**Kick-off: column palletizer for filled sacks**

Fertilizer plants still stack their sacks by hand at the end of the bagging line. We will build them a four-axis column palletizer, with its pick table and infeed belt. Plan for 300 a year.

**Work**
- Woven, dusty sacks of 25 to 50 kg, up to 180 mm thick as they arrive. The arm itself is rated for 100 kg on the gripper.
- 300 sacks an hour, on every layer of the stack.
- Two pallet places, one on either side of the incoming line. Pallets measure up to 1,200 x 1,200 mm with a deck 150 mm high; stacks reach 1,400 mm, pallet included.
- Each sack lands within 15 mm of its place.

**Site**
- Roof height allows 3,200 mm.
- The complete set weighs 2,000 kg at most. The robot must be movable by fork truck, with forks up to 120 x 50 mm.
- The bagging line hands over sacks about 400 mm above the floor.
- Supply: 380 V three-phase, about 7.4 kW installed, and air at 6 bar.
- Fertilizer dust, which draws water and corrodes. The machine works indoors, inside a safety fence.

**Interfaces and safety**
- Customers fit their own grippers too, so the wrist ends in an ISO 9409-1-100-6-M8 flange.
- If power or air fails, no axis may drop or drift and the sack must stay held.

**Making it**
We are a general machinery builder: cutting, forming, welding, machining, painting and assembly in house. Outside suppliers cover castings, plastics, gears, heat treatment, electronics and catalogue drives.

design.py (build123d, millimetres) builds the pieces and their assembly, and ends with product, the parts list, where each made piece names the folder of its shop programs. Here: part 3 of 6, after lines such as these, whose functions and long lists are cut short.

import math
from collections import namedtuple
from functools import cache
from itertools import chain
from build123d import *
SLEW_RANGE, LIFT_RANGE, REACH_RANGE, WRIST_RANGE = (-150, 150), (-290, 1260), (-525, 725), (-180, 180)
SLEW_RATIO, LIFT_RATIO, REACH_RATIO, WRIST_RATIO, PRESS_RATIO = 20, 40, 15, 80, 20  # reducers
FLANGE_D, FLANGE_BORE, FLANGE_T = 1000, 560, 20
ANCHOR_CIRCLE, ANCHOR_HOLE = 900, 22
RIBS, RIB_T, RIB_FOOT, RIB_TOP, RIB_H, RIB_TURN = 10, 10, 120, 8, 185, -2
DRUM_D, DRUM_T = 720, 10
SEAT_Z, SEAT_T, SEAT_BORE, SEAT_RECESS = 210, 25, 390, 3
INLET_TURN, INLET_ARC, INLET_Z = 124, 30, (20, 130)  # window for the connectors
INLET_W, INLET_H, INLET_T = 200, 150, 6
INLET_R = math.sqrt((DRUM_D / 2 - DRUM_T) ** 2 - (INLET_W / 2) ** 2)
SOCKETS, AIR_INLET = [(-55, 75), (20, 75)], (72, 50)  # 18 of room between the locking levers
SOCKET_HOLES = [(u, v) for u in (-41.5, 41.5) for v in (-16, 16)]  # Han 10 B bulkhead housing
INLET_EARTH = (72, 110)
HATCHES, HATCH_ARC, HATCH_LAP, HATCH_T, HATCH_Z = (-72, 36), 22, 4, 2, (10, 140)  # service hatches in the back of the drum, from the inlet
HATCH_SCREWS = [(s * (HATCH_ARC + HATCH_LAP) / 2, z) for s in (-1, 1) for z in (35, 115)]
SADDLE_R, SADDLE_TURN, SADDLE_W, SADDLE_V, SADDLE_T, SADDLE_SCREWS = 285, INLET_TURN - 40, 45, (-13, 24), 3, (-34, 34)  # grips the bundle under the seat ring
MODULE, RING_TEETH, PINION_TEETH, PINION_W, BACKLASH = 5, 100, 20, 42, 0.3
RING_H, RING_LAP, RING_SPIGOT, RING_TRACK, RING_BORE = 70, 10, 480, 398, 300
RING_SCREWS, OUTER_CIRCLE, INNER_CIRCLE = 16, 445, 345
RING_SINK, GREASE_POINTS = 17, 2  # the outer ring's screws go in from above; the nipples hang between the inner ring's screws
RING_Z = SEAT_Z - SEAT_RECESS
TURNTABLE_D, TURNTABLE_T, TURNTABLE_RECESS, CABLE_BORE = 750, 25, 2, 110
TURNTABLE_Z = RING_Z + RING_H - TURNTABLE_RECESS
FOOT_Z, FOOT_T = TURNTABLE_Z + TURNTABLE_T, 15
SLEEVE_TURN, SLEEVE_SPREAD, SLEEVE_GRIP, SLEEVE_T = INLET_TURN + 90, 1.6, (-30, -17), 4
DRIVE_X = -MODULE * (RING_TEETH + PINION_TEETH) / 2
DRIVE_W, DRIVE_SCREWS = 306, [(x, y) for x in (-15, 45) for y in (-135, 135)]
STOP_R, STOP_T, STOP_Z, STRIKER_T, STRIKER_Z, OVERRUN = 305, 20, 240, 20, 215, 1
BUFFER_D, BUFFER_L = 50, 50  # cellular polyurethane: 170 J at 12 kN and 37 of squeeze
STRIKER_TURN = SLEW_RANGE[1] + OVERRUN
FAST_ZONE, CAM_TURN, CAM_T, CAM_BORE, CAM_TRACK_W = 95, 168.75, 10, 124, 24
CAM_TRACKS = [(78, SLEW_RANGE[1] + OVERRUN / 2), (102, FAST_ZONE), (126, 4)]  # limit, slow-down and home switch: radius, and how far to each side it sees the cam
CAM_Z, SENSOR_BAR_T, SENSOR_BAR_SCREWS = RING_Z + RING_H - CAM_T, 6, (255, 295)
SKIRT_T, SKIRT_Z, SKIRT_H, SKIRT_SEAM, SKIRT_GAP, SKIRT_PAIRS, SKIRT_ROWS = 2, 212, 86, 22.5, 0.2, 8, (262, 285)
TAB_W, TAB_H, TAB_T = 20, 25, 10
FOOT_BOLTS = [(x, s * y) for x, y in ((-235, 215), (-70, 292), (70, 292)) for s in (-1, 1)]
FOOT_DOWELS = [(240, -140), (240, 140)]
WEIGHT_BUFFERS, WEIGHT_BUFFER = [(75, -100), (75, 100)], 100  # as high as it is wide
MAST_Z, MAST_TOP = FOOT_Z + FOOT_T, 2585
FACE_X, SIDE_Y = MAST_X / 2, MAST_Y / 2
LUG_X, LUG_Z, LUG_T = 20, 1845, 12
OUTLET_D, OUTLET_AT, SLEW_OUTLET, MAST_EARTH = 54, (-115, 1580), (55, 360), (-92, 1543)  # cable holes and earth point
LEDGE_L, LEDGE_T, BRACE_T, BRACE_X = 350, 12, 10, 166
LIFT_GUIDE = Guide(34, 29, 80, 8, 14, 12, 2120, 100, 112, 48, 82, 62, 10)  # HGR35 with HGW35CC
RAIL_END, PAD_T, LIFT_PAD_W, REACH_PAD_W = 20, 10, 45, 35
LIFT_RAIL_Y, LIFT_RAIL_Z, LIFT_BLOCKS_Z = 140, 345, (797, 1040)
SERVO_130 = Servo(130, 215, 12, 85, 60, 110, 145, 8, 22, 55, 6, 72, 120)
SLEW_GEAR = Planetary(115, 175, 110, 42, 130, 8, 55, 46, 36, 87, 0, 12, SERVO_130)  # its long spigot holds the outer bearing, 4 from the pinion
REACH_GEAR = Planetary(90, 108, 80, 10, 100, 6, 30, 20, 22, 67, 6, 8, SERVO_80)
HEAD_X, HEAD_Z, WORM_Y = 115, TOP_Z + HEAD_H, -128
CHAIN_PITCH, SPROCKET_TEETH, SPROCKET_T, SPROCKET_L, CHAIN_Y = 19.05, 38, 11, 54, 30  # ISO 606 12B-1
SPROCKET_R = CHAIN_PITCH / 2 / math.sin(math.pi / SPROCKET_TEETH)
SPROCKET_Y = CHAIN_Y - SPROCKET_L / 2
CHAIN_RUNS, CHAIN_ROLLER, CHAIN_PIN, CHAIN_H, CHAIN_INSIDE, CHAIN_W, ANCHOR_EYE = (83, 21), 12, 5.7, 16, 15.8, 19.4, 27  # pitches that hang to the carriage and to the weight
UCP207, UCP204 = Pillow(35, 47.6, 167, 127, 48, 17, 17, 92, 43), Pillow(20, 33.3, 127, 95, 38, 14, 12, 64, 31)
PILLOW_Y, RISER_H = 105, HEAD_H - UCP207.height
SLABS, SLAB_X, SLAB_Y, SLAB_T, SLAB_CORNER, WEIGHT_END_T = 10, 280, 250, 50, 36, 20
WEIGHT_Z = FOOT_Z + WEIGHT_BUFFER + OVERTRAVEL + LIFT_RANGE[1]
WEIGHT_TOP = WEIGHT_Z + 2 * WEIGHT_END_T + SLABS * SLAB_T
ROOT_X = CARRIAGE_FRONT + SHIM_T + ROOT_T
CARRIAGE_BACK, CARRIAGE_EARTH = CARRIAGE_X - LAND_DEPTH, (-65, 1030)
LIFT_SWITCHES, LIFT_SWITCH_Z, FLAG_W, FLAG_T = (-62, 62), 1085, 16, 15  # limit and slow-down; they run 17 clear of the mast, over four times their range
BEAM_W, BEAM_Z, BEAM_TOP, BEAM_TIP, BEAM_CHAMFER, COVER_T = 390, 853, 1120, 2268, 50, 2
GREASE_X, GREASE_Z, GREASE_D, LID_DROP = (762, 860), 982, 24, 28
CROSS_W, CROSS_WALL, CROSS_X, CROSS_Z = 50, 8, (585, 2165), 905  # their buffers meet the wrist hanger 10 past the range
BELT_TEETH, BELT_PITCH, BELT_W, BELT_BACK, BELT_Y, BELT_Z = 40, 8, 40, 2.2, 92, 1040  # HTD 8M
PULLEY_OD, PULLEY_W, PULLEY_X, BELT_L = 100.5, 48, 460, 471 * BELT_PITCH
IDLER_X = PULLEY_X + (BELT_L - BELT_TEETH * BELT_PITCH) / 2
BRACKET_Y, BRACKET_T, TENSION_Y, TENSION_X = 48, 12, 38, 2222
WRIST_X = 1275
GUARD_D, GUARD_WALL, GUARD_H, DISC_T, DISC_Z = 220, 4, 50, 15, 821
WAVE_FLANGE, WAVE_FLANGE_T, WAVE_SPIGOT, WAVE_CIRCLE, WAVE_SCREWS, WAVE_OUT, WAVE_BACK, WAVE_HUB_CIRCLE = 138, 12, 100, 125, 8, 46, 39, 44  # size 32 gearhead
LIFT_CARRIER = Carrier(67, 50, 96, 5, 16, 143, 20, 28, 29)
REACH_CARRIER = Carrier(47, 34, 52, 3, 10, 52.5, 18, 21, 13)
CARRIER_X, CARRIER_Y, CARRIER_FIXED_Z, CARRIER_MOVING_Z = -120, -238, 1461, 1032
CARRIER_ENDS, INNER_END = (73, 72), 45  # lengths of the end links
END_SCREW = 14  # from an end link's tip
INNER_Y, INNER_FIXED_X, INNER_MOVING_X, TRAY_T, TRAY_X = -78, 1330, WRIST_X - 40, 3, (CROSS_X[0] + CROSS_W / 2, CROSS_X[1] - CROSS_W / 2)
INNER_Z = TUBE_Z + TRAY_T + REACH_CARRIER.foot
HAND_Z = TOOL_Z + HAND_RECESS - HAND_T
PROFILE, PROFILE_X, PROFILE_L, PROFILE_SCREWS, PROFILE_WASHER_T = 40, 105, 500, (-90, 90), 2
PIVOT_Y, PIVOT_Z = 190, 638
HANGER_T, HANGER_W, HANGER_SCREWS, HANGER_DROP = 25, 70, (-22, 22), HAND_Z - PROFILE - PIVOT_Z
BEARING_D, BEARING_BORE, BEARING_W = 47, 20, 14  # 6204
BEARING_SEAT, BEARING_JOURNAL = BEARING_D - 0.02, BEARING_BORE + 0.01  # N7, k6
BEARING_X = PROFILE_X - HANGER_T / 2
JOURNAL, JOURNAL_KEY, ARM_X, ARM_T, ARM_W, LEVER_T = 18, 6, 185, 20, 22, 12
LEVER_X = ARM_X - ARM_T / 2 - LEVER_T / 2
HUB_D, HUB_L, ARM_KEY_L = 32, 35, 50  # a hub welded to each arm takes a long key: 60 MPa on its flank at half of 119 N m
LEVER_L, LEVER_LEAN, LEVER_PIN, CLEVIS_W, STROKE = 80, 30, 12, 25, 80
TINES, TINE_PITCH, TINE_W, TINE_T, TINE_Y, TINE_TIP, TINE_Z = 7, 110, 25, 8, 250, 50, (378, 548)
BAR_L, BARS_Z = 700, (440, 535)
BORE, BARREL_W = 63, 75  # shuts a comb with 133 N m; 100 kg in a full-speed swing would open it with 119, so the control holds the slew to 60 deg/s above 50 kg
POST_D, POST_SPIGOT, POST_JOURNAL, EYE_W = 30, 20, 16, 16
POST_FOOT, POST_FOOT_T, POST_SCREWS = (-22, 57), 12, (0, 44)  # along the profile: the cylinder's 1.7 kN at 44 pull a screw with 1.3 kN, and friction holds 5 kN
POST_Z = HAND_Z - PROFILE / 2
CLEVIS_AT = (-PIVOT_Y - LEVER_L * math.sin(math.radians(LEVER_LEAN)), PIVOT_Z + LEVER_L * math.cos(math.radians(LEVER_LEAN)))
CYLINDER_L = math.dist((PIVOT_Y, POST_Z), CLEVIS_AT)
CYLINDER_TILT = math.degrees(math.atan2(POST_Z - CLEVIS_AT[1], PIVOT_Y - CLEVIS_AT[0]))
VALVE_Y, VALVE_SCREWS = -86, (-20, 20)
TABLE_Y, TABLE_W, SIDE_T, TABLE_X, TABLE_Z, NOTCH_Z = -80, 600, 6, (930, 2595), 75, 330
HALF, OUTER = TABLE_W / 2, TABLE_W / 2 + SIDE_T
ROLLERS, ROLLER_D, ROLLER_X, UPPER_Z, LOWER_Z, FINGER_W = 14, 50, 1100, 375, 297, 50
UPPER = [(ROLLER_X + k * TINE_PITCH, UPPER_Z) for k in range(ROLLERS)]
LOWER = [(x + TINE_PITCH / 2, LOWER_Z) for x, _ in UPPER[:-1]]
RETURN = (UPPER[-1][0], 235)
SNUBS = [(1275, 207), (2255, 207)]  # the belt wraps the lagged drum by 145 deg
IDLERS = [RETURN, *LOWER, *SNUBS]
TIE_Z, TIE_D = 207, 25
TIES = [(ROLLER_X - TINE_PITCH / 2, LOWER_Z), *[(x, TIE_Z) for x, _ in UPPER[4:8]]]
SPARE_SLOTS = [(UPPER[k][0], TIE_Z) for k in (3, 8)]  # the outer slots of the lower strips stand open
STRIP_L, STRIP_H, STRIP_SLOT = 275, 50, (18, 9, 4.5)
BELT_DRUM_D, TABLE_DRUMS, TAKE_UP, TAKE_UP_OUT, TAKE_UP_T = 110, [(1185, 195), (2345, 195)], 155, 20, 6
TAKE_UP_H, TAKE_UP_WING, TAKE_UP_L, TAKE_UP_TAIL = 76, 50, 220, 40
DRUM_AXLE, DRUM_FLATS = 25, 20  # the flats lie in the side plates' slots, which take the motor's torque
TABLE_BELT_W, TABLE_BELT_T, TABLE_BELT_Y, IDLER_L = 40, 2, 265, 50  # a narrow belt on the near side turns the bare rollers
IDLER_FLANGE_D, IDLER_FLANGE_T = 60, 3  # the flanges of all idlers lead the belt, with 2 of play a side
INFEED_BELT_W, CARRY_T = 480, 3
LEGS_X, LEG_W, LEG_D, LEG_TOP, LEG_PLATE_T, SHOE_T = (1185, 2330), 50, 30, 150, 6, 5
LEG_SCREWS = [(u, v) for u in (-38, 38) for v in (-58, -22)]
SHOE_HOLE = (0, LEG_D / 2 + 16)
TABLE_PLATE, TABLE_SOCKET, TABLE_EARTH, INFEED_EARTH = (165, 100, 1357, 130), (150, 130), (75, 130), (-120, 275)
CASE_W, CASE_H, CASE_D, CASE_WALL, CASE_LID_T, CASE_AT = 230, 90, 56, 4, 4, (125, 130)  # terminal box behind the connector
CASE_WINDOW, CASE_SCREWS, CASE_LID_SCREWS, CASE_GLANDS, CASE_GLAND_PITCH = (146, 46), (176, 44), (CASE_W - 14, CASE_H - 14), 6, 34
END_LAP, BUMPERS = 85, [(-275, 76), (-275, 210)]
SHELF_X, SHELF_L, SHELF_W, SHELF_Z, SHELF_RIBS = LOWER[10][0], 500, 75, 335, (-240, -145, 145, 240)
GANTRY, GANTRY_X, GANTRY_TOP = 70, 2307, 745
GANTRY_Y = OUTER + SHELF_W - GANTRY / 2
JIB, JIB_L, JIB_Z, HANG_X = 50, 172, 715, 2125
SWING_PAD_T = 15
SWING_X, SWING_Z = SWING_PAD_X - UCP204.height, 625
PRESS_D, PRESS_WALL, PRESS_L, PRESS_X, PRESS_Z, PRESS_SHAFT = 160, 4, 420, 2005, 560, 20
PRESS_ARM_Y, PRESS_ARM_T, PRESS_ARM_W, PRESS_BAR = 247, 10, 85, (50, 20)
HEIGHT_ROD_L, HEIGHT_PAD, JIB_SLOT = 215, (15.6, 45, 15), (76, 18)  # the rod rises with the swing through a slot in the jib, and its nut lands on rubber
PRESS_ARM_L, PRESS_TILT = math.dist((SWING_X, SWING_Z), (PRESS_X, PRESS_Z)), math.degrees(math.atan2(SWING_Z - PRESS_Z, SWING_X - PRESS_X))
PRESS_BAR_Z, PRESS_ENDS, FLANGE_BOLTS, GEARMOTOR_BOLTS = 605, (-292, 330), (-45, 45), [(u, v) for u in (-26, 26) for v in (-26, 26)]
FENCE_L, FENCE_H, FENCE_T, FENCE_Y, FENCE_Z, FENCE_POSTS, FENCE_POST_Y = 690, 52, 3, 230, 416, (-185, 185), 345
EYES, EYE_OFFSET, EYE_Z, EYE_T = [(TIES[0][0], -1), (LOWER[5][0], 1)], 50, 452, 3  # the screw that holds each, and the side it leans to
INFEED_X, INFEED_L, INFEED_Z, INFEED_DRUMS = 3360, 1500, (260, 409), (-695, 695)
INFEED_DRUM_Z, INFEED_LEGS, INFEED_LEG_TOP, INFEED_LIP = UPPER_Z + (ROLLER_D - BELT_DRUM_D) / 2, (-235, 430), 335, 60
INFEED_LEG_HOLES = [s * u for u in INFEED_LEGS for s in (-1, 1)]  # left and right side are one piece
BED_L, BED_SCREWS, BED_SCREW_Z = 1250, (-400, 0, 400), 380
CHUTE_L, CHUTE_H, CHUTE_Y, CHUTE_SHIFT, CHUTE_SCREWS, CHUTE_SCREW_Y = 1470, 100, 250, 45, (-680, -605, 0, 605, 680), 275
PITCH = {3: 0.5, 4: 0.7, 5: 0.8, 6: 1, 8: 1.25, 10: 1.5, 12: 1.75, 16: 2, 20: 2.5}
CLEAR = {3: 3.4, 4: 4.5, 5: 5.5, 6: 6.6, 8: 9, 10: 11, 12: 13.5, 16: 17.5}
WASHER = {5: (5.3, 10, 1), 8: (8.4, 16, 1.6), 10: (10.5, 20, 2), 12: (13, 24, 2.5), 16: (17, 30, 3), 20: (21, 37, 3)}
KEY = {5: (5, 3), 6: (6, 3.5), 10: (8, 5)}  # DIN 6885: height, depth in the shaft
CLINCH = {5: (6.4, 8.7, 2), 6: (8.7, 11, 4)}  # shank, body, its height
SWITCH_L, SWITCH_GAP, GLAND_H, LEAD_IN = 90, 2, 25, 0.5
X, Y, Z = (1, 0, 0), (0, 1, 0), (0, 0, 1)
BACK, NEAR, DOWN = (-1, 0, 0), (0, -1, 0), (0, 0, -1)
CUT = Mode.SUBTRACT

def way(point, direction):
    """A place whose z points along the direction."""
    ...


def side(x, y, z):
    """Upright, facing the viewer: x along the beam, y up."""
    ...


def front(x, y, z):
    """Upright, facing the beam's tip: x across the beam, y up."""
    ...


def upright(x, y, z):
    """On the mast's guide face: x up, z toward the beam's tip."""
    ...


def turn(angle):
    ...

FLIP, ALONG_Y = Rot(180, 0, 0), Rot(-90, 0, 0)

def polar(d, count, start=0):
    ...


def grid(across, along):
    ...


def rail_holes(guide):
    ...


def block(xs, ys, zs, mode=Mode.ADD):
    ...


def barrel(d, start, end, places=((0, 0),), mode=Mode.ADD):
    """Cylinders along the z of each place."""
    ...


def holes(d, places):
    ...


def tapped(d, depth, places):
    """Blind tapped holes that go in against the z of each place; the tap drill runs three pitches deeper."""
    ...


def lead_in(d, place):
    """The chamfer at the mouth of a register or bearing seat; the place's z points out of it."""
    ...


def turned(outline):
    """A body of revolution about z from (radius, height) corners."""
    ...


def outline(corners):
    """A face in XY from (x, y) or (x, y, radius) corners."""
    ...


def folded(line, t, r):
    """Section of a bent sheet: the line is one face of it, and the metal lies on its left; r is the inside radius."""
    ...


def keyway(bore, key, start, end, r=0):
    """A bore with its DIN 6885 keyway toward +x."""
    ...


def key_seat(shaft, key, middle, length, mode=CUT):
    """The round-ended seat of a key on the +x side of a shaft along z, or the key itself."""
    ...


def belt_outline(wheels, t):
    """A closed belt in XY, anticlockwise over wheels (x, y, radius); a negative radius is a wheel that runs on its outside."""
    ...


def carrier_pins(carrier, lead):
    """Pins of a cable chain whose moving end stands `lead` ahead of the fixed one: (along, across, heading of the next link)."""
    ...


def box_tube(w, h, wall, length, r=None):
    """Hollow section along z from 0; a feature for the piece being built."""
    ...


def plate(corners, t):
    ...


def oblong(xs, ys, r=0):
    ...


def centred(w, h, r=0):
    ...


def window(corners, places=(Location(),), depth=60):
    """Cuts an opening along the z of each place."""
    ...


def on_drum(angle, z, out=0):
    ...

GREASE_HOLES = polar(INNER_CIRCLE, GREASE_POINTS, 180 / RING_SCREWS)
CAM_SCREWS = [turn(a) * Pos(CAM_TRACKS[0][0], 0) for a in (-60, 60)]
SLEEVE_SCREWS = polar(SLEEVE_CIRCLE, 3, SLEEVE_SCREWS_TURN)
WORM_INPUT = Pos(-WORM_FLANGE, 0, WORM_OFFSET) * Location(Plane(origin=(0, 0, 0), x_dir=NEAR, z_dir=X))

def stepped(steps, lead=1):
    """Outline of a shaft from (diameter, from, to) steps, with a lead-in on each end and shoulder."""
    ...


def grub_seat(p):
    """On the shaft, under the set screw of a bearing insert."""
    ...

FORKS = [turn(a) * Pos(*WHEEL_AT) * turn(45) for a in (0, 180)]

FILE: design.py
def make_bearing_hanger():
    """About the shaft; the bearing goes in from z = HANGER_T."""
    w = HANGER_W / 2
    with BuildPart() as hanger:
        plate([(-w, -w, w), (w, -w, w), (w, HANGER_DROP), (-w, HANGER_DROP)], HANGER_T)
        barrel(BEARING_SEAT, HANGER_T - BEARING_W, HANGER_T, mode=CUT)
        lead_in(BEARING_SEAT, Pos(0, 0, HANGER_T))
        holes(40, [(0, 0)])
        tapped(8, 18, [way((x, HANGER_DROP, HANGER_T / 2), Y) for x in HANGER_SCREWS])
    return hanger.part


@cache
def make_bearing_ring(outer):  # 6204
    with BuildPart() as part:
        if outer:
            turned([(14.35, 0), (BEARING_D / 2, 0), (BEARING_D / 2, BEARING_W), (14.35, BEARING_W)])
        else:
            turned(oblong((BEARING_BORE / 2, 14.3), (0, BEARING_W)))
    return part.part


SHAFT_END = ARM_X + ARM_T / 2 - 1.5
SEAT_END, RELIEF_D = BEARING_X + BEARING_W + 2, BEARING_BORE - 0.2  # the bearings slip over the relief
HUB_FACES = (ARM_T / 2 + HUB_L - ARM_X, LEVER_X - LEVER_T / 2 - HUB_L)
COMB_SHAFT = [(JOURNAL, -SHAFT_END, HUB_FACES[0]), (RELIEF_D, HUB_FACES[0], -SEAT_END), (BEARING_JOURNAL, -SEAT_END, -BEARING_X), (25, -BEARING_X, BEARING_X),
              (BEARING_JOURNAL, BEARING_X, SEAT_END), (RELIEF_D, SEAT_END, HUB_FACES[1]), (JOURNAL, HUB_FACES[1], SHAFT_END)]
COMB_KEYS = [((s * SHAFT_END + shoulder) / 2, ARM_KEY_L) for s, shoulder in zip((-1, 1), HUB_FACES)]  # the lever is welded to its arm, so that the keys carry half the cylinder's torque


def make_comb_shaft():
    with BuildPart() as shaft:
        turned(stepped(COMB_SHAFT, 0.5))
        for middle, length in COMB_KEYS:
            key_seat(JOURNAL, JOURNAL_KEY, middle, length)
        tapped(6, 16, [way((0, 0, s * SHAFT_END), (0, 0, s)) for s in (-1, 1)])
    return shaft.part


def make_comb_arm():
    """About the shaft: x outward, y up."""
    inner, low = TINE_Y + TINE_T - PIVOT_Y, BARS_Z[0] - 15 - PIVOT_Z
    with BuildPart() as arm:
        plate([(-24, 26, 24), (-24, -24, 24), (28, -24, 10), (inner, -62, 25), (inner, low), (inner + ARM_W, low, 5), (inner + ARM_W, -38, 50), (26, 26, 30)], ARM_T)
        keyway(JOURNAL, JOURNAL_KEY, 0, ARM_T)
        holes(CLEAR[8], [way((0, z - PIVOT_Z, ARM_T / 2), X) for z in BARS_Z])
    return arm.part


def make_comb_hub():
    with BuildPart() as hub:
        barrel(HUB_D, 0, HUB_L)
        keyway(JOURNAL, JOURNAL_KEY, 0, HUB_L)
    return hub.part


LEVER_EYE = (-CLEVIS_AT[0] - PIVOT_Y, CLEVIS_AT[1] - PIVOT_Z)


def make_comb_lever():
    with BuildPart() as lever:
        extrude(turn(-LEVER_LEAN) * outline([(-23, -21, 20), (23, -21, 20), (12, LEVER_L + 13, 12), (-12, LEVER_L + 13, 12)]), LEVER_T, dir=Z)
        keyway(JOURNAL, JOURNAL_KEY, 0, LEVER_T)
        holes(LEVER_PIN, [LEVER_EYE])
    return lever.part


TINES_X = [(k - (TINES - 1) / 2) * TINE_PITCH for k in range(TINES)]


def make_comb_bar():
    with BuildPart() as bar:
        plate(centred(BAR_L, TINE_W, 3), TINE_T)
        holes(CLEAR[6], [(x, 0) for x in TINES_X])
        holes(8, [(-ARM_X, 0), (ARM_X, 0)])
    return bar.part


def make_tine():
    """From its heel: x toward the sack, y up."""
    long = TINE_Y - TINE_TIP
    with BuildPart() as tine:
        extrude(folded([(0, TINE_Z[1] - TINE_Z[0]), (0, 0), (long, 0)], TINE_T, 15), TINE_W / 2, both=True)
        for s in (-1, 1):
            window([(long - 25, s * TINE_W / 2), (long, s * 5), (long + 5, s * 5), (long + 5, s * TINE_W), (long - 25, s * TINE_W)], [side(0, 0, 0)], 10)
        holes(6, [way((0, z - TINE_Z[0], 0), X) for z in BARS_Z])
    return tine.part


POST_L = LEVER_X - EYE_W / 2 - 0.2 - PROFILE_X - PROFILE / 2
CYLINDER_POST = [(POST_SPIGOT, 0, POST_FOOT_T), (POST_D, POST_FOOT_T, POST_L), (POST_JOURNAL - 0.05, POST_L, POST_L + EYE_W + 0.4)]


def make_cylinder_post():
    with BuildPart() as post:
        turned(stepped(CYLINDER_POST, 0.5))
        tapped(8, 18, [FLIP])
        tapped(6, 14, [Pos(0, 0, CYLINDER_POST[-1][2])])
    return post.part


def make_post_foot():
    with BuildPart() as foot:
        plate(oblong(POST_FOOT, (-PROFILE / 2, PROFILE / 2), 6), POST_FOOT_T)
        holes(POST_SPIGOT + 0.4, [(0, 0)])
        holes(8, [(POST_SCREWS[1], 0)])
    return foot.part


BARREL_X = (30, 136 + STROKE)
PORTS_X = (BARREL_X[0] + 14, BARREL_X[1] - 14)
PORTS = [way((x, BARREL_W / 2, 0), Y) for x in PORTS_X]  # the rear one shuts the comb


def make_cylinder_barrel():
    """From its rear eye, whose axis is z; the rod comes out along +x."""
    with BuildPart() as case:
        extrude(Plane.YZ.offset(BARREL_X[0]) * outline(centred(BARREL_W - 4, BARREL_W - 4, 14)), BARREL_X[1] - BARREL_X[0], dir=X)
        for x in (BARREL_X[0], BARREL_X[1] - 28):
            extrude(Plane.YZ.offset(x) * outline(centred(BARREL_W, BARREL_W, 6)), 28, dir=X)
        barrel(40, 0, 26, [way((BARREL_X[1], 0, 0), X)])
        extrude(outline([(-15, -15, 15), (BARREL_X[0], -15), (BARREL_X[0], 15), (-15, 15, 15)]), EYE_W / 2, both=True)
        barrel(14, 0, 12, [PORTS[1]])  # throttle fitting
        barrel(16, -12, 0, [PORTS[0]], CUT)
        holes(POST_JOURNAL, [(0, 0)])
        barrel(BORE + 0.05, BARREL_X[0] + 38, BARREL_X[1] - 38, [way((0, 0, 0), X)], CUT)
        barrel(20.05, BARREL_X[1] - 40, BARREL_X[1] + 26, [way((0, 0, 0), X)], CUT)
    return case.part


def make_piston_rod():
    piston = BARREL_X[1] - 38
    with BuildPart() as rod:
        barrel(BORE, piston - 30, piston, [way((0, 0, 0), X)])
        barrel(20, piston, CYLINDER_L - 45, [way((0, 0, 0), X)])
        extrude(outline([(CYLINDER_L - 48, -12), (CYLINDER_L + 14, -12, 10), (CYLINDER_L + 14, 12, 10), (CYLINDER_L - 48, 12)]), CLEVIS_W / 2, both=True)
        block((CYLINDER_L - 30, CYLINDER_L + 20), (-15, 15), (-LEVER_T / 2 - 0.5, LEVER_T / 2 + 0.5), CUT)
        holes(LEVER_PIN, [(CYLINDER_L, 0)])
    return rod.part


def make_check_valve():
    """Traps the air that holds the comb shut, until the opening line has pressure."""
    with BuildPart() as valve:
        with BuildSketch():
            RegularPolygon(9.5, 6, major_radius=False)
        extrude(amount=6)
        barrel(16, -9, 0)
        barrel(18, 6, 20)
        barrel(9, 20, 24)  # pilot port
        barrel(5, -9, 12, mode=CUT)
    return valve.part


def make_shoulder_screw():  # ISO 7379
    with BuildPart() as screw:
        barrel(18, 0, 9)
        barrel(LEVER_PIN - 0.04, -CLEVIS_W, 0)
        barrel(10, -CLEVIS_W - 16, -CLEVIS_W)
        with BuildSketch(Plane.XY.offset(9)):
            RegularPolygon(3, 6, major_radius=False)
        extrude(amount=-5, mode=CUT)
    return screw.part


def make_valve():
    with BuildPart() as valve:
        block((-38, 38), (-14, 14), (0, 27))
        block((-76, 76), (-11, 11), (2, 30))  # two solenoids
        barrel(13, 0, 10, [way((x, 14, 14), Y) for x in (-10, 10)] + [way((0, -14, 14), NEAR)])
        holes(CLEAR[4], [(x, 0) for x in VALVE_SCREWS])
    return valve.part

# ================================================================ pick table: its sides are drawn in the product's x and z
END_WALL_SCREWS, DRUM_SLOT = [(TABLE_X[0] + 34, z) for z in (110, 295)], centred(70, DRUM_FLATS + 0.4, 4)


def make_table_side():
    x0, x1, f, top = TABLE_X[0] + 2 * SIDE_T, TABLE_X[1], FINGER_W / 2, UPPER_Z + FINGER_W / 2
    fingers = [p for x, _ in UPPER[-2::-1] for p in ((x + f, NOTCH_Z, 12), (x + f, top, 16), (x - f, top, 16), (x - f, NOTCH_Z, 12))]
    last = UPPER[-1][0]
    with BuildPart() as part:
        plate([(x0, TABLE_Z, 4), (x1, TABLE_Z, 4), (x1, NOTCH_Z, 60), (last + 15, top, 25), (last - f, top, 16), (last - f, NOTCH_Z, 12), *fingers, (x0, NOTCH_Z, 4)], SIDE_T)
        holes(CLEAR[8], UPPER + IDLERS + TIES)
        window(centred(*STRIP_SLOT), [Pos(*p) for p in SPARE_SLOTS])
        window(DRUM_SLOT, [Pos(*p) for p in TABLE_DRUMS])
        holes(6, [(x + u, LEG_TOP + v) for x in LEGS_X for u, v in LEG_SCREWS])
        holes(6, END_WALL_SCREWS)
    return part.part


def make_end_wall():
    w = OUTER + SIDE_T
    with BuildPart() as wall:
        extrude(folded([(END_LAP, w), (0, w), (0, -w), (END_LAP, -w)], SIDE_T, SIDE_T), NOTCH_Z - TABLE_Z, dir=Z)
        holes(8, [front(0, *p) for p in BUMPERS])
        holes(CLEAR[6], [side(x - TABLE_X[0], 0, z - TABLE_Z) for x, z in END_WALL_SCREWS])
        window(centred(66, 34, 4), [front(0, *TABLE_SOCKET)], 10)  # connector
        holes(4, [front(0, *TABLE_SOCKET) * Pos(*p) for p in SOCKET_HOLES])
        holes(5, [front(0, *CASE_AT) * Pos(*p) for p in grid(*CASE_SCREWS)])
        holes(6, [front(0, *TABLE_EARTH)])
    return wall.part


GLAND_SEATS = [way(((k - (CASE_GLANDS - 1) / 2) * CASE_GLAND_PITCH, -CASE_H / 2, CASE_D - 20), NEAR) for k in range(CASE_GLANDS)]


def make_terminal_box():
    """Its back lies on the end wall, round the connector and the earth screw; the glands point down."""
    with BuildPart() as case:  # the foam gaskets of back and lid are left off
        plate(centred(CASE_W, CASE_H, 7), CASE_D)
        window(centred(CASE_W - 2 * CASE_WALL, CASE_H - 2 * CASE_WALL, 3), [Pos(0, 0, CASE_D)], CASE_D - CASE_WALL)
        barrel(12, 0, CASE_D, grid(*CASE_LID_SCREWS))
        window(centred(*CASE_WINDOW, 6))
        holes(CLEAR[5], grid(*CASE_SCREWS))
        barrel(5, CASE_D - 14, CASE_D, grid(*CASE_LID_SCREWS), CUT)
        barrel(16, -CASE_WALL, 0, GLAND_SEATS, CUT)
    return case.part


def make_terminal_lid():
    with BuildPart() as lid:
        plate(centred(CASE_W, CASE_H, 7), CASE_LID_T)
        holes(CLEAR[5], grid(*CASE_LID_SCREWS))
    return lid.part


def make_side_strip():
    with BuildPart() as strip:
        plate(centred(STRIP_L, STRIP_H, 4), SIDE_T)
        holes(CLEAR[8], [(0, 0)])
        window(centred(*STRIP_SLOT), [Pos(s * TINE_PITCH, 0) for s in (-1, 1)])
    return strip.part


def make_snub_strip():
    """From the drum's axle toward the snub idler."""
    u, v = (a - b for a, b in zip(SNUBS[0], TABLE_DRUMS[0]))
    with BuildPart() as strip:
        plate([(-u, -22, 4), (u - 30, -22), (u - 5, -10), (u + 23, -10, 10), (u + 23, v + 18, 10), (-u, v + 18, 4)], SIDE_T)
        window(DRUM_SLOT)
        holes(CLEAR[8], [(u, v)])
    return strip.part


def make_tie_bar():
    with BuildPart() as bar:
        barrel(TIE_D, -HALF, HALF)
        tapped(8, 16, [way((0, 0, s * HALF), (0, 0, s)) for s in (-1, 1)])
    return bar.part


@cache
def make_roller_shell(d, axle):
    """A tube with its two bearings."""
    with BuildPart() as shell:
        r, a, end = d / 2, axle / 2 + 0.03, HALF - 6
        turned([(a, -end), (r, -end), (r, end), (a, end), (a, end - 20), (r - 2, end - 20), (r - 2, 20 - end), (a, 20 - end)])
    return shell.part


def make_roller_axle():
    with BuildPart() as axle:
        barrel(15, -HALF, HALF)
        barrel(20, HALF - 5.8, HALF, [Location(), FLIP])
        barrel(8, HALF - 16, HALF, [Location(), FLIP], CUT)
    return axle.part


DRUM_LEAD = way((0, -DRUM_FLATS / 2, -OUTER - 7), NEAR)  # the lead leaves downward, between the side plate and the take-up bolt


@cache
def make_drum_axle(motor):
    end = OUTER + TAKE_UP_OUT + 12
    with BuildPart() as axle:
        barrel(DRUM_AXLE, -end, end)
        barrel(34, HALF - 5.8, HALF - 0.3, [Location(), FLIP])
        for u in (-1, 1):
            for v in (-1, 1):
                block((-DRUM_AXLE, DRUM_AXLE), (u * DRUM_FLATS / 2, u * DRUM_AXLE), (v * (HALF - 0.3), v * end), CUT)
        if motor:
            barrel(BELT_DRUM_D - 5, -140, 140)  # motor and gears
            barrel(8, -4, 0, [DRUM_LEAD], CUT)
        holes(10, [way((0, 0, s * (OUTER + TAKE_UP_OUT)), X) for s in (-1, 1)])
    return axle.part


def make_belt_idler():  # a tube with its two bearings and two flared flanges
    r, a, b = ROLLER_D / 2, TABLE_BELT_Y - IDLER_L / 2, TABLE_BELT_Y + IDLER_L / 2
    rim, t = IDLER_FLANGE_D / 2, IDLER_FLANGE_T
    with BuildPart() as shell:
        turned([(7.53, a), (rim, a), (rim, a + t - 1), (r, a + t), (r, b - t), (rim, b - t + 1), (rim, b), (7.53, b), (7.53, b - 12), (r - 2, b - 12), (r - 2, a + 12), (7.53, a + 12)])
    return shell.part


def make_idler_stub():
    a, b = TABLE_BELT_Y - IDLER_L / 2 - 0.2, TABLE_BELT_Y + IDLER_L / 2 + 0.2
    with BuildPart() as stub:
        turned([(0, a - 2), (10, a - 2), (10, a), (7.5, a), (7.5, b), (15, b), (15, HALF), (0, HALF)])
        barrel(8, HALF - 16, HALF, mode=CUT)
    return stub.part


def make_table_belt():
    r, big = ROLLER_D / 2, BELT_DRUM_D / 2
    snake = [w for upper, lower in zip(UPPER[:0:-1], LOWER[::-1]) for w in ((*upper, r), (*lower, -r))]
    with BuildPart() as belt:
        extrude(belt_outline([(*TABLE_DRUMS[0], big), *[(*p, -r) for p in SNUBS], (*TABLE_DRUMS[1], big), (*RETURN, r), *snake, (*UPPER[0], r)], TABLE_BELT_T), TABLE_BELT_W / 2, both=True)
    return belt.part


def make_take_up_lug():
    """A channel whose wings taper toward the drum, along x."""
    h, out, bend, end = TAKE_UP_H / 2, TAKE_UP_OUT + 16, 2 * TAKE_UP_T + 2, TAKE_UP_WING
    with BuildPart() as lug:
        extrude(folded([(end, h), (0, h), (0, -h), (end, -h)], TAKE_UP_T, TAKE_UP_T), out, dir=Z)
        window([(bend, out), (end, 6), (end, out)], [side(0, 0, 0)])
        holes(CLEAR[10], [way((0, 0, TAKE_UP_OUT), X)])
    return lug.part


def make_leg_plate():
    with BuildPart() as part:
        plate(oblong((-50, 50), (-72, 0), 4), LEG_PLATE_T)
        holes(CLEAR[6], LEG_SCREWS)
    return part.part


@cache
def make_leg(top):
    with BuildPart() as leg:
        box_tube(LEG_W, LEG_D, 3, top - SHOE_T)
    return leg.part


def make_leg_shoe():
    with BuildPart() as shoe:
        plate(oblong((-LEG_W / 2 - 5, LEG_W / 2 + 5), (-LEG_D / 2 - 5, LEG_D / 2 + 30), 5), SHOE_T)
        holes(CLEAR[10], [SHOE_HOLE])
    return shoe.part


def make_shelf():
    """Along z about its middle: x out from the side plate, y up from its top."""
    with BuildPart() as shelf:
        extrude(folded([(SHELF_W, 0), (0, 0), (0, -70)], SIDE_T, SIDE_T), SHELF_L / 2, both=True)
        holes(CLEAR[8], [way((0, LOWER_Z - SHELF_Z, k * TINE_PITCH), X) for k in range(-2, 3)])
        holes(CLEAR[12], [way((FENCE_POST_Y - OUTER, 0, z), Y) for z in FENCE_POSTS])
    return shelf.part


def make_shelf_rib():
    t, end = SIDE_T, SHELF_W - 9
    with BuildPart() as rib:
        plate([(t, -end), (2 * t, -end), (end, -2 * t), (end, -t), (t + 8, -t), (t, -t - 8)], t)
    return rib.part


def make_gantry_post():
    """Its mitre falls toward +x."""
    high = GANTRY_TOP - SHELF_Z
    with BuildPart() as post:
        box_tube(GANTRY, GANTRY, 4, high + 1)
        split(bisect_by=Plane(origin=(0, 0, high - GANTRY / 2), z_dir=(1, 0, 1)), keep=Keep.BOTTOM)
    return post.part


SWING_BOLTS = [SWING_Z + s * UCP204.bolts / 2 for s in (-1, 1)]


def make_swing_pad():
    with BuildPart() as pad:
        plate(centred(44, 132, 3), SWING_PAD_T)
        holes(10, [(0, z - SWING_Z) for z in SWING_BOLTS])
    return pad.part


def make_gantry_beam():
    half = GANTRY_Y + GANTRY / 2
    with BuildPart() as beam:
        box_tube(GANTRY, GANTRY, 4, 2 * half)
        split(bisect_by=Plane(origin=(0, 0, 2 * half - GANTRY / 2), z_dir=(1, 0, 1)), keep=Keep.BOTTOM)
        split(bisect_by=Plane(origin=(0, 0, GANTRY / 2), z_dir=(1, 0, -1)), keep=Keep.BOTTOM)
    return beam.part


JIB_SLOT_AT = GANTRY_X - GANTRY / 2 - HANG_X - (JIB_SLOT[0] - JIB_SLOT[1]) / 2


def make_gantry_jib():
    with BuildPart() as jib:
        box_tube(JIB, JIB, 3, JIB_L)
        window(centred(*JIB_SLOT, JIB_SLOT[1] / 2), [Location(Plane(origin=(0, 0, JIB_SLOT_AT), x_dir=Z, z_dir=Y))])
    return jib.part


def make_swing_shaft():
    with BuildPart() as shaft:
        barrel(PRESS_SHAFT, -GANTRY_Y - 20, GANTRY_Y + 20)
    return shaft.part


def make_press_arm():
    """From the drum's axis toward the swing shaft; drilled for both the bearing and the gearmotor."""
    with BuildPart() as arm:
        plate([(-62, -PRESS_ARM_W / 2, 8), (PRESS_ARM_L + 22, -24, 20), (PRESS_ARM_L + 22, 24, 20), (-62, PRESS_ARM_W / 2, 8)], PRESS_ARM_T)
        holes(28, [(0, 0)])
        holes(PRESS_SHAFT + 0.4, [(PRESS_ARM_L, 0)])
        holes(10, [(x, 0) for x in FLANGE_BOLTS])
        holes(CLEAR[6], GEARMOTOR_BOLTS)
    return arm.part


def make_press_bar():
    with BuildPart() as bar:
        plate(centred(PRESS_BAR[0], 2 * PRESS_ARM_Y), PRESS_BAR[1])
        holes(16, [(0, 0)])
    return bar.part


def make_press_tube():
    with BuildPart() as tube:
        turned(oblong((PRESS_D / 2 - PRESS_WALL, PRESS_D / 2), (-PRESS_L / 2, PRESS_L / 2)))
    return tube.part


def make_press_disc():
    with BuildPart() as disc:
        barrel(PRESS_D - 2 * PRESS_WALL - 0.4, 0, 6)
        holes(PRESS_SHAFT + 0.4, [(0, 0)])
    return disc.part


def make_press_shaft():
    with BuildPart() as shaft:
        barrel(PRESS_SHAFT, *PRESS_ENDS)
        key_seat(PRESS_SHAFT, 6, *PRESS_KEY)
    return shaft.part


PRESS_KEY = (PRESS_ARM_Y + PRESS_ARM_T + 40, 50)


def make_flange_bearing():  # UCFL204
    with BuildPart() as housing:
        plate([(-78, 0, 11), (0, -35, 30), (78, 0, 11), (0, 35, 30)], 11)
        barrel(58, 0, 25.5)
        holes(12, [(x, 0) for x in FLANGE_BOLTS])
        holes(1.45 * UCP204.bore + 0.1, [(0, 0)])
        barrel(1.8 * UCP204.bore + 0.1, 11.95, 22.05, mode=CUT)
    return housing.part


def make_gearmotor_case():
    with BuildPart() as case:
        plate(oblong((-50, 50), (-70, 50), 6), 74)
        barrel(84, 50, 175, [way((0, -28, 46), X)])
        barrel(6, 0, 12, GEARMOTOR_BOLTS, CUT)
        holes(32.1, [(0, 0)])
        barrel(62.1, 26.9, 47.1, mode=CUT)
    return case.part


def make_gearmotor_hub():
    with BuildPart() as hub:
        barrel(32, 1, 75)
        barrel(62, 27, 47)
        keyway(PRESS_SHAFT, 6, 0, 75)
    return hub.part


def make_fence():
    with BuildPart() as fence:
        extrude(folded([(18, FENCE_H), (0, FENCE_H), (0, 0)], FENCE_T, FENCE_T), FENCE_L / 2, both=True)
    return fence.part


def make_fence_arm():
    with BuildPart() as arm:
        plate(oblong((FENCE_Y + 6 - FENCE_POST_Y, 35), (-16, 16), 4), SIDE_T)
        window(centred(50, 13, 6.5))
    return arm.part


def make_eye_bracket():
    with BuildPart() as bracket:
        high, x = EYE_Z - LOWER_Z, EYE_OFFSET
        plate([(-14, -18, 4), (x + 12, -18, 4), (x + 12, high + 16, 4), (x - 12, high + 16, 4), (x - 12, 18, 4), (-14, 18, 4)], EYE_T)
        holes(CLEAR[8], [(0, 0)])
        holes(12.5, [(x, high)])
    return bracket.part


def make_photo_eye():
    with BuildPart() as eye:
        barrel(12, -14, 0)
        block((-10, 10), (-22, 14), (0, 28))
    return eye.part


# ================================================================ infeed: along z about its middle, x outward, y up
def make_infeed_side():
    at = lambda u, z: way((0, z, u), X)
    with BuildPart() as part:
        extrude(folded([(SIDE_T, INFEED_Z[0]), (SIDE_T, INFEED_Z[1]), (SIDE_T - INFEED_LIP, INFEED_Z[1])], SIDE_T, SIDE_T), INFEED_L / 2, both=True)
        window(centred(DRUM_FLATS + 0.4, 60, 4), [front(0, INFEED_DRUM_Z, u) for u in INFEED_DRUMS], 10)
        holes(6, [at(*INFEED_EARTH), *[at(x + u, INFEED_LEG_TOP + v) for x in INFEED_LEG_HOLES for u, v in LEG_SCREWS]])
        holes(CLEAR[6], [at(u, BED_SCREW_Z) for u in BED_SCREWS])
        holes(6, [way((CHUTE_SCREW_Y - HALF, 0, u + CHUTE_SHIFT), Y) for u in CHUTE_SCREWS])
    return part.part


def make_infeed_bed():
    top = INFEED_DRUM_Z + BELT_DRUM_D / 2
    with BuildPart() as bed:
        extrude(folded([(HALF, top - 36), (HALF, top), (-HALF, top), (-HALF, top - 36)], 3, 3), BED_L / 2, both=True)
        holes(CLINCH[6][0], [way((0, BED_SCREW_Z, u), X) for u in BED_SCREWS])
    return bed.part


def make_infeed_belt():
    with BuildPart() as belt:
        extrude(belt_outline([(u, 0, BELT_DRUM_D / 2) for u in INFEED_DRUMS], CARRY_T), INFEED_BELT_W / 2, both=True)
    return belt.part


def make_infeed_guide():
    with BuildPart() as guide:
        extrude(folded([(18, CHUTE_H), (0, CHUTE_H), (0, 0), (42, 0)], 2, 2), CHUTE_L / 2, both=True)
        barrel(CLEAR[6], -1, 5, [way((CHUTE_SCREW_Y - CHUTE_Y, 0, u), Y) for u in CHUTE_SCREWS], CUT)
        window(centred(36, 30, 3), [front(0, CHUTE_H / 2, s * (CHUTE_L / 2 - 50)) for s in (-1, 1)], 10)  # for a light barrier
    return guide.part


# ================================================================ frames that place the pieces
SIDES = (-1, 1)
INLET = turn(INLET_TURN) * front(INLET_R, 0, FLANGE_T)
INLET_SOCKETS = [INLET * Pos(*p) * turn(90) for p in SOCKETS]
SLEW_SWITCHES = [turn(CAM_TURN) * Pos(r, 0, CAM_Z - SWITCH_GAP) * FLIP for r, _ in CAM_TRACKS]
ANCHORS = [turn(RIB_TURN) * Pos(*p, FLANGE_T) for k, p in enumerate(polar(ANCHOR_CIRCLE, RIBS, 180 / RIBS)) if k in (5, 7, 8)]  # three of the ten anchors; their length in the floor is left off
SADDLE = turn(SADDLE_TURN) * side(SADDLE_R, 0, SEAT_Z - SEAT_T - SADDLE_V[1])
SLEW_DRIVE = Pos(DRIVE_X, 0, MAST_Z) * Rot(0, 180, 0)
SLEW_MOTOR, PINION = SLEW_DRIVE * Pos(0, 0, -SLEW_GEAR.length), SLEW_DRIVE * turn(180 / PINION_TEETH)
WORM = Pos(HEAD_X, WORM_Y, HEAD_Z)
LIFT_MOTOR, HEAD = WORM * WORM_INPUT, Pos(HEAD_X, 0, HEAD_Z) * ALONG_Y
SPROCKETS = [HEAD * p * Pos(0, 0, SPROCKET_Y) for p in (FLIP, Location())]
WEIGHT_ENDS = [Pos(0, 0, WEIGHT_Z + WEIGHT_END_T) * FLIP, Pos(0, 0, WEIGHT_TOP - WEIGHT_END_T)]
WHEELS = [end * fork * side(0, 0, WEIGHT_END_T / 2) for end in WEIGHT_ENDS for fork in FORKS]
CHAIN_X, ANCHOR_Z = HEAD_X + SPROCKET_R, [HEAD_Z - run * CHAIN_PITCH - ANCHOR_EYE for run in CHAIN_RUNS]
LIFT_FLAGS = [[front(FACE_X, y, LIFT_SWITCH_Z + end) * turn(a) for end, a in zip(LIFT_RANGE, (180, 0))] for y in LIFT_SWITCHES]
LIFT_SENSORS = [way((FACE_X + FLAG_T + SWITCH_GAP, y, LIFT_SWITCH_Z), X) for y in LIFT_SWITCHES]
LIFT_RAIL_SEATS = [way((FACE_X + PAD_T + LIFT_GUIDE.h - LIFT_GUIDE.sink, s * LIFT_RAIL_Y, LIFT_RAIL_Z + z), X) for z in rail_holes(LIFT_GUIDE) for s in SIDES]
CROSSES = [Pos(x, 0, CROSS_Z) * turn(a) for x, a in zip(CROSS_X, (0, 180))]
REACH_DRIVE = Pos(PULLEY_X, BRACKET_Y, BELT_Z) * ALONG_Y * turn(90)
REACH_MOTOR, IDLER = REACH_DRIVE * Pos(0, 0, -REACH_GEAR.length), Pos(IDLER_X, BELT_Y, BELT_Z) * ALONG_Y
WRIST = Pos(WRIST_X, 0, DISC_Z) * FLIP * turn(90)
WRIST_MOTOR = WRIST * Pos(0, 0, -WAVE_BACK)
HANDS = [Pos(WRIST_X, 0, 0) * turn(a) for a in (0, 180)]  # near comb, far comb
COMBS = [h * Location(Plane(origin=(0, -PIVOT_Y, PIVOT_Z), x_dir=NEAR, z_dir=BACK)) for h in HANDS]
HANGERS = [c * p * Pos(0, 0, -PROFILE_X - HANGER_T / 2) for c in COMBS for p in (Location(), Rot(0, 180, 0))]
CYLINDERS = [h * Pos(LEVER_X, PIVOT_Y, POST_Z) * Rot(CYLINDER_TILT, 0, 0) * Location(Plane(origin=(0, 0, 0), x_dir=NEAR, z_dir=X)) for h in HANDS]
POSTS = [h * front(PROFILE_X + PROFILE / 2, PIVOT_Y, POST_Z) for h in HANDS]
LIFT_TRACK, LIFT_LEAD = Location(Plane(origin=(CARRIER_X, CARRIER_Y, CARRIER_FIXED_Z), x_dir=DOWN, z_dir=NEAR)), CARRIER_FIXED_Z - CARRIER_MOVING_Z
REACH_TRACK, REACH_LEAD = side(INNER_FIXED_X, INNER_Y, INNER_Z), INNER_MOVING_X - INNER_FIXED_X
LIFT_LINKS = [LIFT_TRACK * Pos(u, v) * turn(a) for u, v, a in carrier_pins(LIFT_CARRIER, LIFT_LEAD)]
REACH_LINKS = [REACH_TRACK * Pos(u, v) * turn(a) for u, v, a in carrier_pins(REACH_CARRIER, REACH_LEAD)]
LIDS = [way((x, s * BEAM_W / 2, GREASE_Z + LID_DROP), (0, s, 0)) for s in SIDES for x in GREASE_X]
PRESS = Pos(PRESS_X, TABLE_Y, PRESS_Z) * ALONG_Y
PRESS_ARMS = [side(PRESS_X, TABLE_Y + y, PRESS_Z) * turn(PRESS_TILT) for y in (-PRESS_ARM_Y, PRESS_ARM_Y + PRESS_ARM_T)]
SWINGS = [Location(Plane(origin=(SWING_X, TABLE_Y + s * GANTRY_Y, SWING_Z), x_dir=DOWN, z_dir=Y)) for s in SIDES]
HEAD_INSERT, PRESS_INSERT = side(HEAD_X, PILLOW_Y, HEAD_Z) * FLIP, PRESS_ARMS[0] * Pos(0, 0, PRESS_ARM_T + 17)
INFEED_AXLES = [(INFEED_X + u, INFEED_DRUM_Z) for u in INFEED_DRUMS]
TAKE_UPS = [*zip(TABLE_DRUMS, (-1, 1)), *zip(INFEED_AXLES, (1, -1))]  # each drum, and the side its bolt comes from
LEGS = [(s, x, top) for xs, top in ((LEGS_X, LEG_TOP), ([INFEED_X + u for u in INFEED_LEGS], INFEED_LEG_TOP)) for s in SIDES for x in xs]
LEG_OUT = OUTER + LEG_PLATE_T + LEG_D / 2
SHOES = [Pos(x, TABLE_Y + s * LEG_OUT, 0) * turn(90 - 90 * s) for s, x, _ in LEGS]
TABLE_INLET = Pos(TABLE_X[0], TABLE_Y + TABLE_SOCKET[0], TABLE_Z + TABLE_SOCKET[1]) * turn(180) * front(0, 0, 0)
CASE = front(TABLE_X[0] + SIDE_T, TABLE_Y + CASE_AT[0], TABLE_Z + CASE_AT[1])
FENCE_RODS = [(s, SHELF_X + u, TABLE_Y + s * FENCE_POST_Y) for s in SIDES for u in FENCE_POSTS]


def face(s, x, out, z):
    """On the table's near (-1) or far (1) side, z outward."""
    return Location(Plane(origin=(x, TABLE_Y + s * out, z), x_dir=(-s, 0, 0), z_dir=(0, s, 0)))


def outward(s, x, out, z):
    """On the table's near (-1) or far (1) side, x outward and y up."""
    return Location(Plane(origin=(x, TABLE_Y + s * out, z), x_dir=(0, s, 0), z_dir=(s, 0, 0)))


def motor_screws(place, m):
    return [place * way((*p, -m.flange), DOWN) for p in polar(m.circle, 4, 45)]


def pad_turn(guide, s):
    """The near pad of a pair is turned end for end."""
    return Pos(guide.length / 2, 0) * turn(90 - 90 * s) * Pos(-guide.length / 2, 0)


def key_place(shaft_place, shaft, key, middle):
    return shaft_place * upright(shaft / 2 - KEY[key][1], 0, middle)


def end_screws(place, c, length, s):
    return [place * way((s * (length - END_SCREW), 5 - c.foot, v * c.screws), Y) for v in SIDES]


def behind(screws, grip):
    """The nuts of these screws."""
    return [place * Pos(0, 0, -grip) * FLIP for place in screws]


def pin_places(links, c):
    return [link * flip * Pos(0, 0, c.width / 2) for link in links for flip in (Location(), FLIP)]


BOX_CHAIN_SCREWS, DUCT_CHAIN_SCREWS = end_screws(LIFT_TRACK, LIFT_CARRIER, CARRIER_ENDS[0], -1), end_screws(LIFT_LINKS[-1], LIFT_CARRIER, CARRIER_ENDS[1], 1)
TRAY_CHAIN_SCREWS, BED_SIDE_SCREWS = end_screws(REACH_TRACK, REACH_CARRIER, INNER_END, -1), [face(s, INFEED_X + u, OUTER, BED_SCREW_Z) for s in SIDES for u in BED_SCREWS]
UNDER_PROFILES = [h * way((PROFILE_X, y, HAND_Z - PROFILE), DOWN) for h in HANDS for y in PROFILE_SCREWS]
OVER_HANGERS = [p * way((x, HANGER_DROP + PROFILE, HANGER_T / 2), Y) for p in HANGERS for x in HANGER_SCREWS]
BEHIND_POSTS, ON_WASHER = behind([p * Pos(v, 0) for p in POSTS for v in POST_SCREWS], PROFILE), Pos(0, 0, PROFILE_WASHER_T)
EYE_PLACES = [face(-1, x + d * EYE_OFFSET, OUTER + SIDE_T + EYE_T, EYE_Z) for x, d in EYES]
EARTHS = [INLET * Pos(*INLET_EARTH, -INLET_T) * FLIP, side(MAST_EARTH[0], -SIDE_Y, MAST_EARTH[1]), way((ROOT_X, *CARRIAGE_EARTH), X),
          way((TABLE_X[0] + SIDE_T, TABLE_Y + TABLE_EARTH[0], TABLE_Z + TABLE_EARTH[1]), X), face(1, INFEED_X + INFEED_EARTH[0], HALF, INFEED_EARTH[1]) * FLIP]


def female(d, points, start, end, pitch=None, place=Location()):
    """Tapped holes along z."""
    return [{"male": False, "d": d, "pitch": pitch or PITCH[d], "from": list((place * Pos(*p, start)).position), "to": list((place * Pos(*p, end)).position)} for p in points]


def male(d, start, end, pitch=None):
    return [{"male": True, "d": d, "pitch": pitch or PITCH[d], "from": [0, 0, start], "to": [0, 0, end]}]


def motor_threads(m, place):
    return female(m.screw, polar(m.circle, 4, 45), 0, 2.2 * m.screw, place=place)


def planetary_threads(g):
    return female(g.thread, polar(g.circle, 4, 45), 0, -16) + motor_threads(g.motor, Pos(0, 0, -g.length))


def insert_thread(p):
    return female(5, [(0, 0)], p.bore / 2, 0.725 * p.bore, place=grub_seat(p))


def made(folder, material, finish, threads=None):
    return {"folder": folder, "material": material, "finish": finish, **({"threads": threads} if threads else {})}


def bought(name, material, grams, finish=None, threads=None):
    return {"bought": name, "material": material, "grams": grams, "finish": finish or material, **({"threads": threads} if threads else {})}


S235, DC01, C45, INOX, ALU = "mild steel S235", "steel DC01", "steel C45", "stainless steel 304", "aluminium 6061-T6"
WHITE, CREAM, SLATE, DUST, BLACK, ORANGE = "#e6e5e1 paint", "#ebe4d8 paint", "#3d4857 paint", "#a9a397 paint", "#151515 paint", "#e08e00 paint"
ZINC, DARK = "zinc steel", "blackened steel"
SLEWING_RING = "slewing ring, four-point ball bearing 400, sealed, outer gear m5 z100, two grease holes"
SLEW_SERVO = "AC servo motor 130 frame, 380 V 2.3 kW, 15 N m, 1500 rpm, absolute encoder, spring brake 16 N m"
LIFT_SERVO = "AC servo motor 130 frame, 380 V 3.1 kW, 15 N m, 2000 rpm, absolute encoder, spring brake 10 N m"
REACH_SERVO = "AC servo motor 80 frame, 380 V 750 W, 2.4 N m, 3000 rpm, absolute encoder, spring brake 3.2 N m"
WRIST_SERVO = "AC servo motor 60 frame, 380 V 400 W, 1.27 N m, 3000 rpm, absolute encoder, spring brake 1.5 N m"
SLEW_REDUCER = f"planetary reducer {SLEW_GEAR.frame} frame, {SLEW_RATIO}:1, long output housing with taper roller bearings, splined shaft"
REACH_REDUCER = f"planetary reducer {REACH_GEAR.frame} frame, {REACH_RATIO}:1, extended output shaft"
WORM_GEARBOX = f"worm gearbox NMRV075, {LIFT_RATIO}:1, 220 N m, hollow shaft 35"
WAVE_GEAR = f"strain wave gearhead size 32, {WRIST_RATIO}:1, with crossed roller bearing and lip seal"
HOIST_CHAIN = f"roller chain ISO 606 12B-1, 29 kN, {sum(CHAIN_RUNS) + SPROCKET_TEETH // 2} pitches"
LIFT_RAILS, REACH_RAILS = "profile rail 35 HGR35 with HGW35CC blocks", "profile rail 25 HGR25 with HGH25CA blocks"
LIFT_CHAIN, REACH_CHAIN = "cable chain 40 x 76, pitch 67, R143, with strain relief ends", "cable chain 28 x 40, pitch 47, R52, with strain relief ends"
CYLINDER = f"pneumatic cylinder, bore {BORE}, stroke 80, 6 bar, with eye, clevis and reed switch"
ROLLER = "conveyor roller 50 x 590 with ball bearings, M8 axle"
BELT_IDLER = "belt idler 50 x 50 with two flanges 60 and ball bearings, on a stub axle with M8 thread"
DRUM_MOTOR, IDLE_DRUM = "drum motor 110 x 590, rubber-lagged, 380 V 370 W, geared to 100 rpm, 30 N m, axle 25 with flats", "idler drum 110 x 590 with ball bearings"
GEARMOTOR = f"geared motor with worm gearbox, 380 V 120 W, {PRESS_RATIO}:1, 70 rpm, 12 N m, hollow shaft 20"
SWITCH = bought("inductive proximity switch M12, range 4 mm, 24 V 10 mA, PNP normally open", "brass", 45, "nickel", male(12, 0, SWITCH_L, 1))
END_SWITCH = bought("inductive proximity switch M12, range 4 mm, 24 V 10 mA, PNP normally closed", "brass", 45, "nickel", male(12, 0, SWITCH_L, 1))  # off at its flag, and with a broken lead
BUFFER = bought(f"cellular polyurethane buffer {BUFFER_D} x {BUFFER_L}, 170 J, 12 kN, M8 stud", "foam", 70, "black rubber", male(8, 0, -9))
DRUM_THREADS = [t for s in SIDES for t in female(10, [(0, 0)], -DRUM_AXLE / 2, DRUM_AXLE / 2, place=way((0, 0, s * (OUTER + TAKE_UP_OUT)), X))]
CASE_THREADS = female(5, grid(*CASE_LID_SCREWS), CASE_D, CASE_D - 14) + [t for seat in GLAND_SEATS for t in female(16, [(0, 0)], 0, -CASE_WALL, 1.5, seat)]

# ================================================================ where each copy stands
PLACES = {
    # base
    "Floor flange": [turn(RIB_TURN)],
    "Base drum": [Pos(0, 0, FLANGE_T) * turn(INLET_TURN)],
    "Seat ring": [Pos(0, 0, SEAT_Z - SEAT_T)],
    "Base rib": [turn(RIB_TURN + 360 * k / RIBS) * side(DRUM_D / 2, RIB_T / 2, FLANGE_T) for k in range(RIBS)],
    "Connector plate": [INLET * Pos(0, 0, -INLET_T)],
    "Slew stop": [side(STOP_R, STOP_T / 2, SEAT_Z)],
    "Power connector": INLET_SOCKETS[:1],
    "Signal connector": INLET_SOCKETS[1:],
    "Connector": [TABLE_INLET],
    "Connector screw": [p * Pos(u, v, 4) for p in [*INLET_SOCKETS, TABLE_INLET] for u, v in SOCKET_HOLES],
    "Air coupling": [INLET * Pos(*AIR_INLET)],

    "Hatch cover": [Pos(0, 0, FLANGE_T + HATCH_Z[0]) * turn(INLET_TURN + a) for a in HATCHES],
    "Hatch screw": [on_drum(INLET_TURN + middle + a, FLANGE_T + z, HATCH_T) for middle in HATCHES for a, z in HATCH_SCREWS],
    "Anchor stud": [p * Pos(0, 0, 70 - FLANGE_T) for p in ANCHORS],
    "Anchor nut": ANCHORS,
    "Cable saddle": [SADDLE],
    "Saddle screw": [SADDLE * way((u, SADDLE_V[1] - SADDLE_T, 0), NEAR) for u in SADDLE_SCREWS],
    "Earth screw": EARTHS,
    "Slew buffer": [way((STOP_R, s * STOP_T / 2, STOP_Z), (0, s, 0)) for s in SIDES],
    "Sensor bar": [Pos(0, 0, SEAT_Z - SEAT_T - SENSOR_BAR_T) * turn(CAM_TURN)],
    "Sensor bar screw": [turn(CAM_TURN) * way((r, 0, SEAT_Z - SEAT_T - SENSOR_BAR_T), DOWN) for r in SENSOR_BAR_SCREWS],
    "Slew limit switch": SLEW_SWITCHES[:1],
    "Slow-down switch": SLEW_SWITCHES[1:2],
    "Home switch": SLEW_SWITCHES[2:],
    "Home switch nut": [turn(CAM_TURN) * Pos(r, 0, SEAT_Z - SEAT_T) for r, _ in CAM_TRACKS],
    # slew
    "Slewing ring outer": [Pos(0, 0, RING_Z)],
    "Slewing ring inner": [Pos(0, 0, RING_Z)],
    "Outer ring screw": [Pos(*p, RING_Z + RING_H - RING_LAP - RING_SINK) for p in polar(OUTER_CIRCLE, RING_SCREWS)],
    "Inner ring screw": [way((*p, RING_Z + RING_LAP), DOWN) for p in polar(INNER_CIRCLE, RING_SCREWS)],
    "Grease nipple": [way((*p, RING_Z + RING_LAP), DOWN) for p in GREASE_HOLES],
    "Turntable": [Pos(0, 0, TURNTABLE_Z)],
    "Slew cam": [Pos(0, 0, CAM_Z) * turn(CAM_TURN)],
    "Cam screw, thread lock": [Pos(0, 0, CAM_Z) * turn(CAM_TURN) * place * FLIP for place in CAM_SCREWS],
    "Cable sleeve": [Pos(0, 0, FOOT_Z)],
    "Sleeve screw": [Pos(*p, FOOT_Z + SLEEVE_T) for p in SLEEVE_SCREWS],
    "Skirt tab": [turn(360 * k / SKIRT_PAIRS) * front(TURNTABLE_D / 2 - TAB_T - 0.15, 0, TURNTABLE_Z) for k in range(SKIRT_PAIRS)],
    "Striker": [turn(s * STRIKER_TURN) * side(STOP_R, s * (STOP_T / 2 + BUFFER_L + STRIKER_T / 2) + STRIKER_T / 2, TURNTABLE_Z) for s in SIDES],
    "Skirt half": [Pos(0, 0, SKIRT_Z) * turn(SKIRT_SEAM + a) for a in (0, 180)],
    "Skirt screw, thread lock": [turn(360 * k / SKIRT_PAIRS) * way((TURNTABLE_D / 2 + SKIRT_T, 0, z), X) for k in range(SKIRT_PAIRS) for z in SKIRT_ROWS],
    "Drive plate": [Pos(DRIVE_X, 0, FOOT_Z)],
    "Drive plate washer": [Pos(DRIVE_X + x, y, MAST_Z) for x, y in DRIVE_SCREWS],
    "Drive plate screw": [Pos(DRIVE_X + x, y, MAST_Z + WASHER[12][2]) for x, y in DRIVE_SCREWS],
    "Slew reducer housing": [SLEW_DRIVE],
    "Slew reducer input": [SLEW_DRIVE],
    "Slew reducer output": [PINION],
    "Slew reducer screw": [way((DRIVE_X + x, y, FOOT_Z), DOWN) for x, y in polar(SLEW_GEAR.circle, 4, 45)],
    "Pinion": [PINION * Pos(0, 0, SLEW_GEAR.collar_h)],
    "Pinion washer": [PINION * Pos(0, 0, SLEW_GEAR.collar_h + PINION_W)],
    "Pinion screw, thread lock": [PINION * Pos(0, 0, SLEW_GEAR.collar_h + PINION_W + 4)],
    "Slew motor case": [SLEW_MOTOR],
    "Slew motor rotor": [SLEW_MOTOR],
    "Slew motor screw": motor_screws(SLEW_MOTOR, SERVO_130),
    "Weight buffer": [Pos(*p, FOOT_Z) for p in WEIGHT_BUFFERS],
    # mast
    "Mast foot": [Pos(0, 0, FOOT_Z)],
    "Mast dowel": [Pos(*p, FOOT_Z - 20) for p in FOOT_DOWELS],
    "Mast bolt": [Pos(*p, MAST_Z) for p in FOOT_BOLTS],
    "Mast": [Pos(0, 0, MAST_Z)],
    "Lift rail pad": [upright(FACE_X, s * LIFT_RAIL_Y, LIFT_RAIL_Z) * pad_turn(LIFT_GUIDE, s) for s in SIDES],
    "Top ledge": [Pos(0, 0, MAST_TOP - LEDGE_T) * turn(a) for a in (0, 180)],
    "Ledge brace": [turn(a) * front(s * BRACE_X - BRACE_T / 2, SIDE_Y, MAST_TOP - LEDGE_T) for a in (0, 180) for s in SIDES],
    "Lifting lug": [Pos(LUG_X, 0, LUG_Z) * turn(a) * front(-LUG_T / 2, SIDE_Y, 0) for a in (0, 180)],
